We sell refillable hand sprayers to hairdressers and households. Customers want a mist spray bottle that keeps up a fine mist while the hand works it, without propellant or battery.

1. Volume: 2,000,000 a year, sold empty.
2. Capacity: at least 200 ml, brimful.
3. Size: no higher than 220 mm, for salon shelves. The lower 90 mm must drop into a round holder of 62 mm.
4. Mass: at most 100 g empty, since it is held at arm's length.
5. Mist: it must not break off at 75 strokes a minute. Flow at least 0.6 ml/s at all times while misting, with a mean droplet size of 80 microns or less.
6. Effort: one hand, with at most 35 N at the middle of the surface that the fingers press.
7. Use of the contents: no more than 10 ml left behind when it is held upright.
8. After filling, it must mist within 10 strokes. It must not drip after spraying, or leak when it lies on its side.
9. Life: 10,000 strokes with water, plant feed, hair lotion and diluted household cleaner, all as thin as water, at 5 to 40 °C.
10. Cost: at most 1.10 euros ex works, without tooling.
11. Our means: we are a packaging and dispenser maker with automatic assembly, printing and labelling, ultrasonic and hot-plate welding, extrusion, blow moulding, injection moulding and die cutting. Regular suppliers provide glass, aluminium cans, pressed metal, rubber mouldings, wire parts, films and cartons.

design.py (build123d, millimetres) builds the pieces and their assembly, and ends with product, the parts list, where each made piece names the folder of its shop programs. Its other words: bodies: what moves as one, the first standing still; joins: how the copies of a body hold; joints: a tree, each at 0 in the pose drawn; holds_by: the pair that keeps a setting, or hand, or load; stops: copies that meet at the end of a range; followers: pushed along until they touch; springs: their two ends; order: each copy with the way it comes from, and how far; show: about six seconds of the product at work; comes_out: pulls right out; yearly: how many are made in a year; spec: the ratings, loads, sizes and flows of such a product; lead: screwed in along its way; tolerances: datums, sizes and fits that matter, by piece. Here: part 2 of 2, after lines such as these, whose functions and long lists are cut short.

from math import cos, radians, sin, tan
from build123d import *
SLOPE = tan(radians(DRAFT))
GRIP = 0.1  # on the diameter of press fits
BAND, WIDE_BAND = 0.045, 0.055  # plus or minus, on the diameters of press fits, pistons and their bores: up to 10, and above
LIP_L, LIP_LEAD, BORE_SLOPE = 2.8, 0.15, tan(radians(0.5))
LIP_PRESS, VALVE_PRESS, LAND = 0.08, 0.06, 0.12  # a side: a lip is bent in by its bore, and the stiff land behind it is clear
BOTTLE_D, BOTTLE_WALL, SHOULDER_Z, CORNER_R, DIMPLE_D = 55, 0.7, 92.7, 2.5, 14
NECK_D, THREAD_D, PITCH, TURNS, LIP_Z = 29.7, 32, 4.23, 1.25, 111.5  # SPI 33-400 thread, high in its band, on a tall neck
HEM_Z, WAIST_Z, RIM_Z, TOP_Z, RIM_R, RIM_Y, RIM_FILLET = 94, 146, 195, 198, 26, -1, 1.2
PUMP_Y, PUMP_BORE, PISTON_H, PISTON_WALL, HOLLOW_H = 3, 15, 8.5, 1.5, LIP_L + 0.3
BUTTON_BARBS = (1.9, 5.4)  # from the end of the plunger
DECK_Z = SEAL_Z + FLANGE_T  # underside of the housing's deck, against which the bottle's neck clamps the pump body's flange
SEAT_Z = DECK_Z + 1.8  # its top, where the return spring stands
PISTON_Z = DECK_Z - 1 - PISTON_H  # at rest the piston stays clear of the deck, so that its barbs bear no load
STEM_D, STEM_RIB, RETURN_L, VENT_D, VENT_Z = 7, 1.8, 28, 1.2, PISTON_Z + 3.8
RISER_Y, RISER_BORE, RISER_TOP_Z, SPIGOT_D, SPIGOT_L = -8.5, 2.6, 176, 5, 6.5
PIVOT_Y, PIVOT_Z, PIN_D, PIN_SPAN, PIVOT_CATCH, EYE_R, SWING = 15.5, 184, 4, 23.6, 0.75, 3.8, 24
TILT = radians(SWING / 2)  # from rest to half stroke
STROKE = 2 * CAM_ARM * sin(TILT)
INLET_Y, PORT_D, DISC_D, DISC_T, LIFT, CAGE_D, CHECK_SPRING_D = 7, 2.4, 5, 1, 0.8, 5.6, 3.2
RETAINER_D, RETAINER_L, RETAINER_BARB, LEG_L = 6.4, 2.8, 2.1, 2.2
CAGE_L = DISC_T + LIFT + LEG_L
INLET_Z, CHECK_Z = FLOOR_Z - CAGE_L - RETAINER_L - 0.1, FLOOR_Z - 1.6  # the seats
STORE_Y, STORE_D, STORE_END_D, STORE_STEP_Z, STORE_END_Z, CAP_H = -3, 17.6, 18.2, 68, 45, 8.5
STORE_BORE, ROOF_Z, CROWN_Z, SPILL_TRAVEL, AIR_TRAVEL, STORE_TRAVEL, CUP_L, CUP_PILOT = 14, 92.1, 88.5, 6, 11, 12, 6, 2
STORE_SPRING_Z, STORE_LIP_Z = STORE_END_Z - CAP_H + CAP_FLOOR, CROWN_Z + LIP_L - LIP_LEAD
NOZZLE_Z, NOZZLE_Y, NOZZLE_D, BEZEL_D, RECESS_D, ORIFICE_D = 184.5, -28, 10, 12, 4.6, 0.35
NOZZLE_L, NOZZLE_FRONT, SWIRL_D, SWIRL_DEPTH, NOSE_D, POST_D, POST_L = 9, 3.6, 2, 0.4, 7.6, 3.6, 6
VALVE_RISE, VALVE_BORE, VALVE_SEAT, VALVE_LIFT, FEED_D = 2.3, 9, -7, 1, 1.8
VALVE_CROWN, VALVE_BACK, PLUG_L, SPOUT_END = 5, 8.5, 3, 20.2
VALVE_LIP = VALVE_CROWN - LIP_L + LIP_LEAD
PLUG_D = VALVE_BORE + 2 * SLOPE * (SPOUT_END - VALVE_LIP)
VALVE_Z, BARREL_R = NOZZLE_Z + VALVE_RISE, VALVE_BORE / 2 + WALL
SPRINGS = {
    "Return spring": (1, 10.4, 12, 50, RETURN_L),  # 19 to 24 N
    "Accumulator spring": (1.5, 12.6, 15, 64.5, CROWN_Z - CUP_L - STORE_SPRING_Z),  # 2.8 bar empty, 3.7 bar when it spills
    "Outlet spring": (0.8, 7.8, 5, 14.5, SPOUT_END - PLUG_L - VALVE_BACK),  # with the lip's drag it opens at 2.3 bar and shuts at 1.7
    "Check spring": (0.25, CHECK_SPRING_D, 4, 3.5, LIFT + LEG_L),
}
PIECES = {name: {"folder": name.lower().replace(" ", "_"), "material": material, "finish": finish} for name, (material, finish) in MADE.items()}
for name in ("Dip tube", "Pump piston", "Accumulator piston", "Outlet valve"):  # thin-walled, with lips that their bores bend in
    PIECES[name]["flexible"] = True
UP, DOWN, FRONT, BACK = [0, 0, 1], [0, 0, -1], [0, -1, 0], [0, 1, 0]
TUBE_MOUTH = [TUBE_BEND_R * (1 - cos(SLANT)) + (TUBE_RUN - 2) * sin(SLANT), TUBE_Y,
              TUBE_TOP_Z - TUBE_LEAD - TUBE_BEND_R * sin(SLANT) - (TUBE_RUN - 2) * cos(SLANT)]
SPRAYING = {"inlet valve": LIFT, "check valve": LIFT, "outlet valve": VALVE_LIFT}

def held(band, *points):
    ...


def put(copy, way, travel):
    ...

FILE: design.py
CLOSE_FITS = {  # a point on each press seat and running bore; a piston is gauged on its land, which one cavity forms with the lips
    "Nozzle": held(BAND, [(NOSE_D - GRIP) / 2, 0, NOZZLE_FRONT + 1.5]),
    "Spout": held(BAND, [NOSE_D / 2, NOZZLE_Y + NOZZLE_FRONT + 1.5 - RISER_Y, 0], [(SPIGOT_D + GRIP) / 2, 0, RISER_TOP_Z - NOZZLE_Z - SPIGOT_L + 2],
                  [PLUG_D / 2, SPOUT_END - 0.3, VALVE_RISE], [VALVE_BORE / 2, VALVE_LIP, VALVE_RISE]),
    "Valve cap": held(BAND, [(PLUG_D + GRIP) / 2, 0, -0.4]),
    "Housing": held(BAND, [SPIGOT_D / 2, RISER_Y, RISER_TOP_Z - SPIGOT_L + 2], [SPIGOT_D / 2, RISER_Y, DECK_Z + 1]),
    "Pump body": held(BAND, [(SPIGOT_D + GRIP) / 2, RISER_Y, DECK_Z + 1], [RETAINER_D / 2, INLET_Y, INLET_Z + CAGE_L + 0.5],
                      [RETAINER_D / 2, STORE_Y, CHECK_Z - CAGE_L - 0.5])
    + held(WIDE_BAND, [-PUMP_BORE / 2, PUMP_Y, PISTON_Z], [STORE_BORE / 2 + BORE_SLOPE * (ROOF_Z - STORE_STEP_Z), STORE_Y, STORE_STEP_Z]),
    "Valve retainer": held(BAND, [(RETAINER_D + GRIP) / 2, 0, 0.6]),
    "Pump piston": held(BAND, [(STEM_D - GRIP) / 2, 0, PISTON_H / 2]) + held(WIDE_BAND, [PUMP_BORE / 2 - LAND, 0, HOLLOW_H + PISTON_WALL / 2]),
    "Plunger": held(BAND, [STEM_D / 2, 0, BUTTON_BARBS[0] + 0.5]),
    "Accumulator piston": held(WIDE_BAND, [STORE_BORE / 2 - LAND - SLOPE * CUP_L / 2, 0, -CUP_L / 2]),
    "Outlet valve": held(BAND, [VALVE_BORE / 2 - LAND, 0, VALVE_CROWN + 1]),
}
product = {
    "name": "Continuous fine mist spray bottle, 200 ml",
    "yearly": 2000000,
    "pieces": PIECES,
    "bodies": {
        "bottle": ["Bottle-1"],
        "head": ["Housing-1", "Shroud-1", "Cover-1", "Pump body-1", "Gasket-1", "Dip tube-1", "Valve retainer-1", "Valve retainer-2", "End cap-1",
                 "Spout-1", "Valve cap-1", "Nozzle-1", *[f"{name}-1" for name in SPRINGS]],
        "trigger": ["Trigger-1"], "plunger": ["Plunger-1", "Pump piston-1"], "accumulator piston": ["Accumulator piston-1"],
        "inlet disc": ["Valve disc-1"], "check disc": ["Valve disc-2"], "outlet piston": ["Outlet valve-1"],
    },
    "joins": [
        ["Pump body-1", "Housing-1", "press"], ["End cap-1", "Pump body-1", "weld"], ["Check spring-1", "Valve retainer-2", "press"],
        ["Valve retainer-1", "Pump body-1", "press"], ["Valve retainer-2", "Pump body-1", "press"], ["Dip tube-1", "Pump body-1", "press"],
        ["Pump piston-1", "Plunger-1", "press"], ["Spout-1", "Housing-1", "press"], ["Valve cap-1", "Spout-1", "press"], ["Nozzle-1", "Spout-1", "press"],
        ["Shroud-1", "Housing-1", "snap"], ["Cover-1", "Housing-1", "snap"],
        ["Trigger-1", "Housing-1", "snap"],  # its eyes snap over the pins and then turn on them; the shroud's ribs lock them on
    ],
    "joints": [
        {"name": "unscrew", "type": "screw", "on": "bottle", "moves": "head", "at": [0, 0, LIP_Z],
         "axis": UP, "pitch": PITCH, "range": [0, 720], "comes_out": True},
        {"name": "squeeze", "type": "hinge", "on": "head", "moves": "trigger", "at": [0, PIVOT_Y, PIVOT_Z], "axis": [1, 0, 0], "range": [0, SWING]},
        {"name": "stroke", "type": "slide", "on": "head", "moves": "plunger", "at": [0, PUMP_Y, DECK_Z], "axis": DOWN, "range": [0, STROKE]},
        {"name": "store", "type": "slide", "on": "head", "moves": "accumulator piston", "at": [0, STORE_Y, CROWN_Z],
         "axis": DOWN, "range": [0, STORE_TRAVEL], "holds_by": "load"},
        {"name": "inlet valve", "type": "slide", "on": "head", "moves": "inlet disc", "at": [0, INLET_Y, INLET_Z],
         "axis": UP, "range": [0, LIFT], "holds_by": "load"},
        {"name": "check valve", "type": "slide", "on": "head", "moves": "check disc", "at": [0, STORE_Y, CHECK_Z],
         "axis": DOWN, "range": [0, LIFT], "holds_by": "load"},
        {"name": "outlet valve", "type": "slide", "on": "head", "moves": "outlet piston", "at": [0, RISER_Y, VALVE_Z],
         "axis": BACK, "range": [0, VALVE_LIFT], "holds_by": "load"},
    ],
    "followers": [{"joint": "stroke", "between": ["Plunger-1", "Trigger-1"], "toward": -1}],
    "stops": [
        {"joint": "squeeze", "at": 0, "between": ["Trigger-1", "Housing-1"]},
        {"joint": "stroke", "at": STROKE, "between": ["Pump piston-1", "Pump body-1"]},
        {"joint": "store", "at": 0, "between": ["Accumulator piston-1", "Pump body-1"]},
        {"joint": "store", "at": STORE_TRAVEL, "between": ["Accumulator piston-1", "End cap-1"]},
        {"joint": "inlet valve", "at": LIFT, "between": ["Valve disc-1", "Valve retainer-1"]},
        {"joint": "check valve", "at": LIFT, "between": ["Valve disc-2", "Valve retainer-2"]},
        {"joint": "outlet valve", "at": VALVE_LIFT, "between": ["Outlet valve-1", "Valve cap-1"]},
    ],
    "springs": [
        {"copy": "Return spring-1", "from": ["head", [0, PUMP_Y, SEAT_Z]], "to": ["plunger", [0, PUMP_Y, SEAT_Z + RETURN_L]]},
        {"copy": "Accumulator spring-1", "from": ["head", [0, STORE_Y, STORE_SPRING_Z]], "to": ["accumulator piston", [0, STORE_Y, CROWN_Z - CUP_L]]},
        {"copy": "Check spring-1", "from": ["head", [0, STORE_Y, CHECK_Z - CAGE_L]], "to": ["check disc", [0, STORE_Y, CHECK_Z - DISC_T]]},
        {"copy": "Outlet spring-1", "from": ["head", [0, RISER_Y + SPOUT_END - PLUG_L, VALVE_Z]], "to": ["outlet piston", [0, RISER_Y + VALVE_BACK, VALVE_Z]]},
    ],
    "order": [
        {"group": "check", "steps": [{"put": ["Valve retainer-2"]}, put("Check spring-1", UP, 10)]},
        {"group": "pump", "steps": [
            {"put": ["Pump body-1"]}, put("Valve disc-1", UP, 30), put("Valve retainer-1", UP, 30),
            put("Valve disc-2", DOWN, 60), put("@check", DOWN, 60),
            put("Accumulator piston-1", DOWN, 55), put("Accumulator spring-1", DOWN, 50), put("End cap-1", DOWN, 45), put("Pump piston-1", UP, 20)]},
        {"group": "spout", "steps": [
            {"put": ["Spout-1"]}, put("Outlet valve-1", BACK, 35), put("Outlet spring-1", BACK, 20), put("Valve cap-1", BACK, 15)]},
        {"group": "head", "steps": [
            {"put": ["Housing-1"]}, put("@pump", DOWN, 25), put("Return spring-1", UP, 75), put("Plunger-1", UP, 85), put("@spout", UP, 20),
            put("Trigger-1", [0, -cos(TILT), sin(TILT)], 45), put("Shroud-1", DOWN, 165), put("Cover-1", UP, 25), put("Nozzle-1", FRONT, 15),
            put("Gasket-1", DOWN, 80), put("Dip tube-1", DOWN, 55)]},
        {"put": ["Bottle-1"]},
        {"put": ["@head"], "path": [[0, 0, 2 * PITCH], [0, 0, 105]], "lead": PITCH, "at": [0, 0, LIP_Z]},
    ],
    "show": [
        {"move": {"squeeze": SWING, "check valve": LIFT, "outlet valve": VALVE_LIFT, "store": 4}, "seconds": 0.6},
        {"move": {"squeeze": 0, "check valve": 0, "inlet valve": LIFT, "store": 1}, "seconds": 1},
        {"move": {"squeeze": SWING, "check valve": LIFT, "inlet valve": 0, "store": 5}, "seconds": 0.6},
        {"move": {"squeeze": 0, "check valve": 0, "inlet valve": LIFT, "store": 2}, "seconds": 1},
        {"move": {"squeeze": SWING, "check valve": LIFT, "inlet valve": 0, "store": 6}, "seconds": 0.6},
        {"move": {"squeeze": 0, "check valve": 0, "inlet valve": LIFT, "store": 3}, "seconds": 1},
        {"move": {"inlet valve": 0, "store": 0}, "seconds": 1},
        {"move": {"outlet valve": 0}, "seconds": 0.2},
    ],
    "tolerances": {name: {"features": fits} for name, fits in CLOSE_FITS.items()},
    "spec": {
        "size": [BOTTLE_D, None, TOP_Z],
        "work": [{"drive": "squeeze", "by": "hand", "out": "stroke", "travel": STROKE, "newtons": 100}],
        "loads": [{"in": "Pump body-1", "bar": 5.5}, {"in": "Spout-1", "bar": 5}, {"joint": "squeeze", "newtons": 35}],
        "flows": [{"of": "water", "bar": 5, "in": TUBE_MOUTH, "out": [0, NOZZLE_Y + 1, NOZZLE_Z], "bore": ORIFICE_D,
                   "open": SPRAYING, "shut": {**SPRAYING, "outlet valve": 0}},
                  {"of": "air", "in": [0, PUMP_Y + STEM_D / 2 + 2.5, SEAT_Z + 3], "out": [PUMP_BORE / 2 + 3, PUMP_Y, VENT_Z - 3], "bore": 0.5,
                   "open": {"squeeze": SWING}, "shut": {"squeeze": 0}}],
    },
}
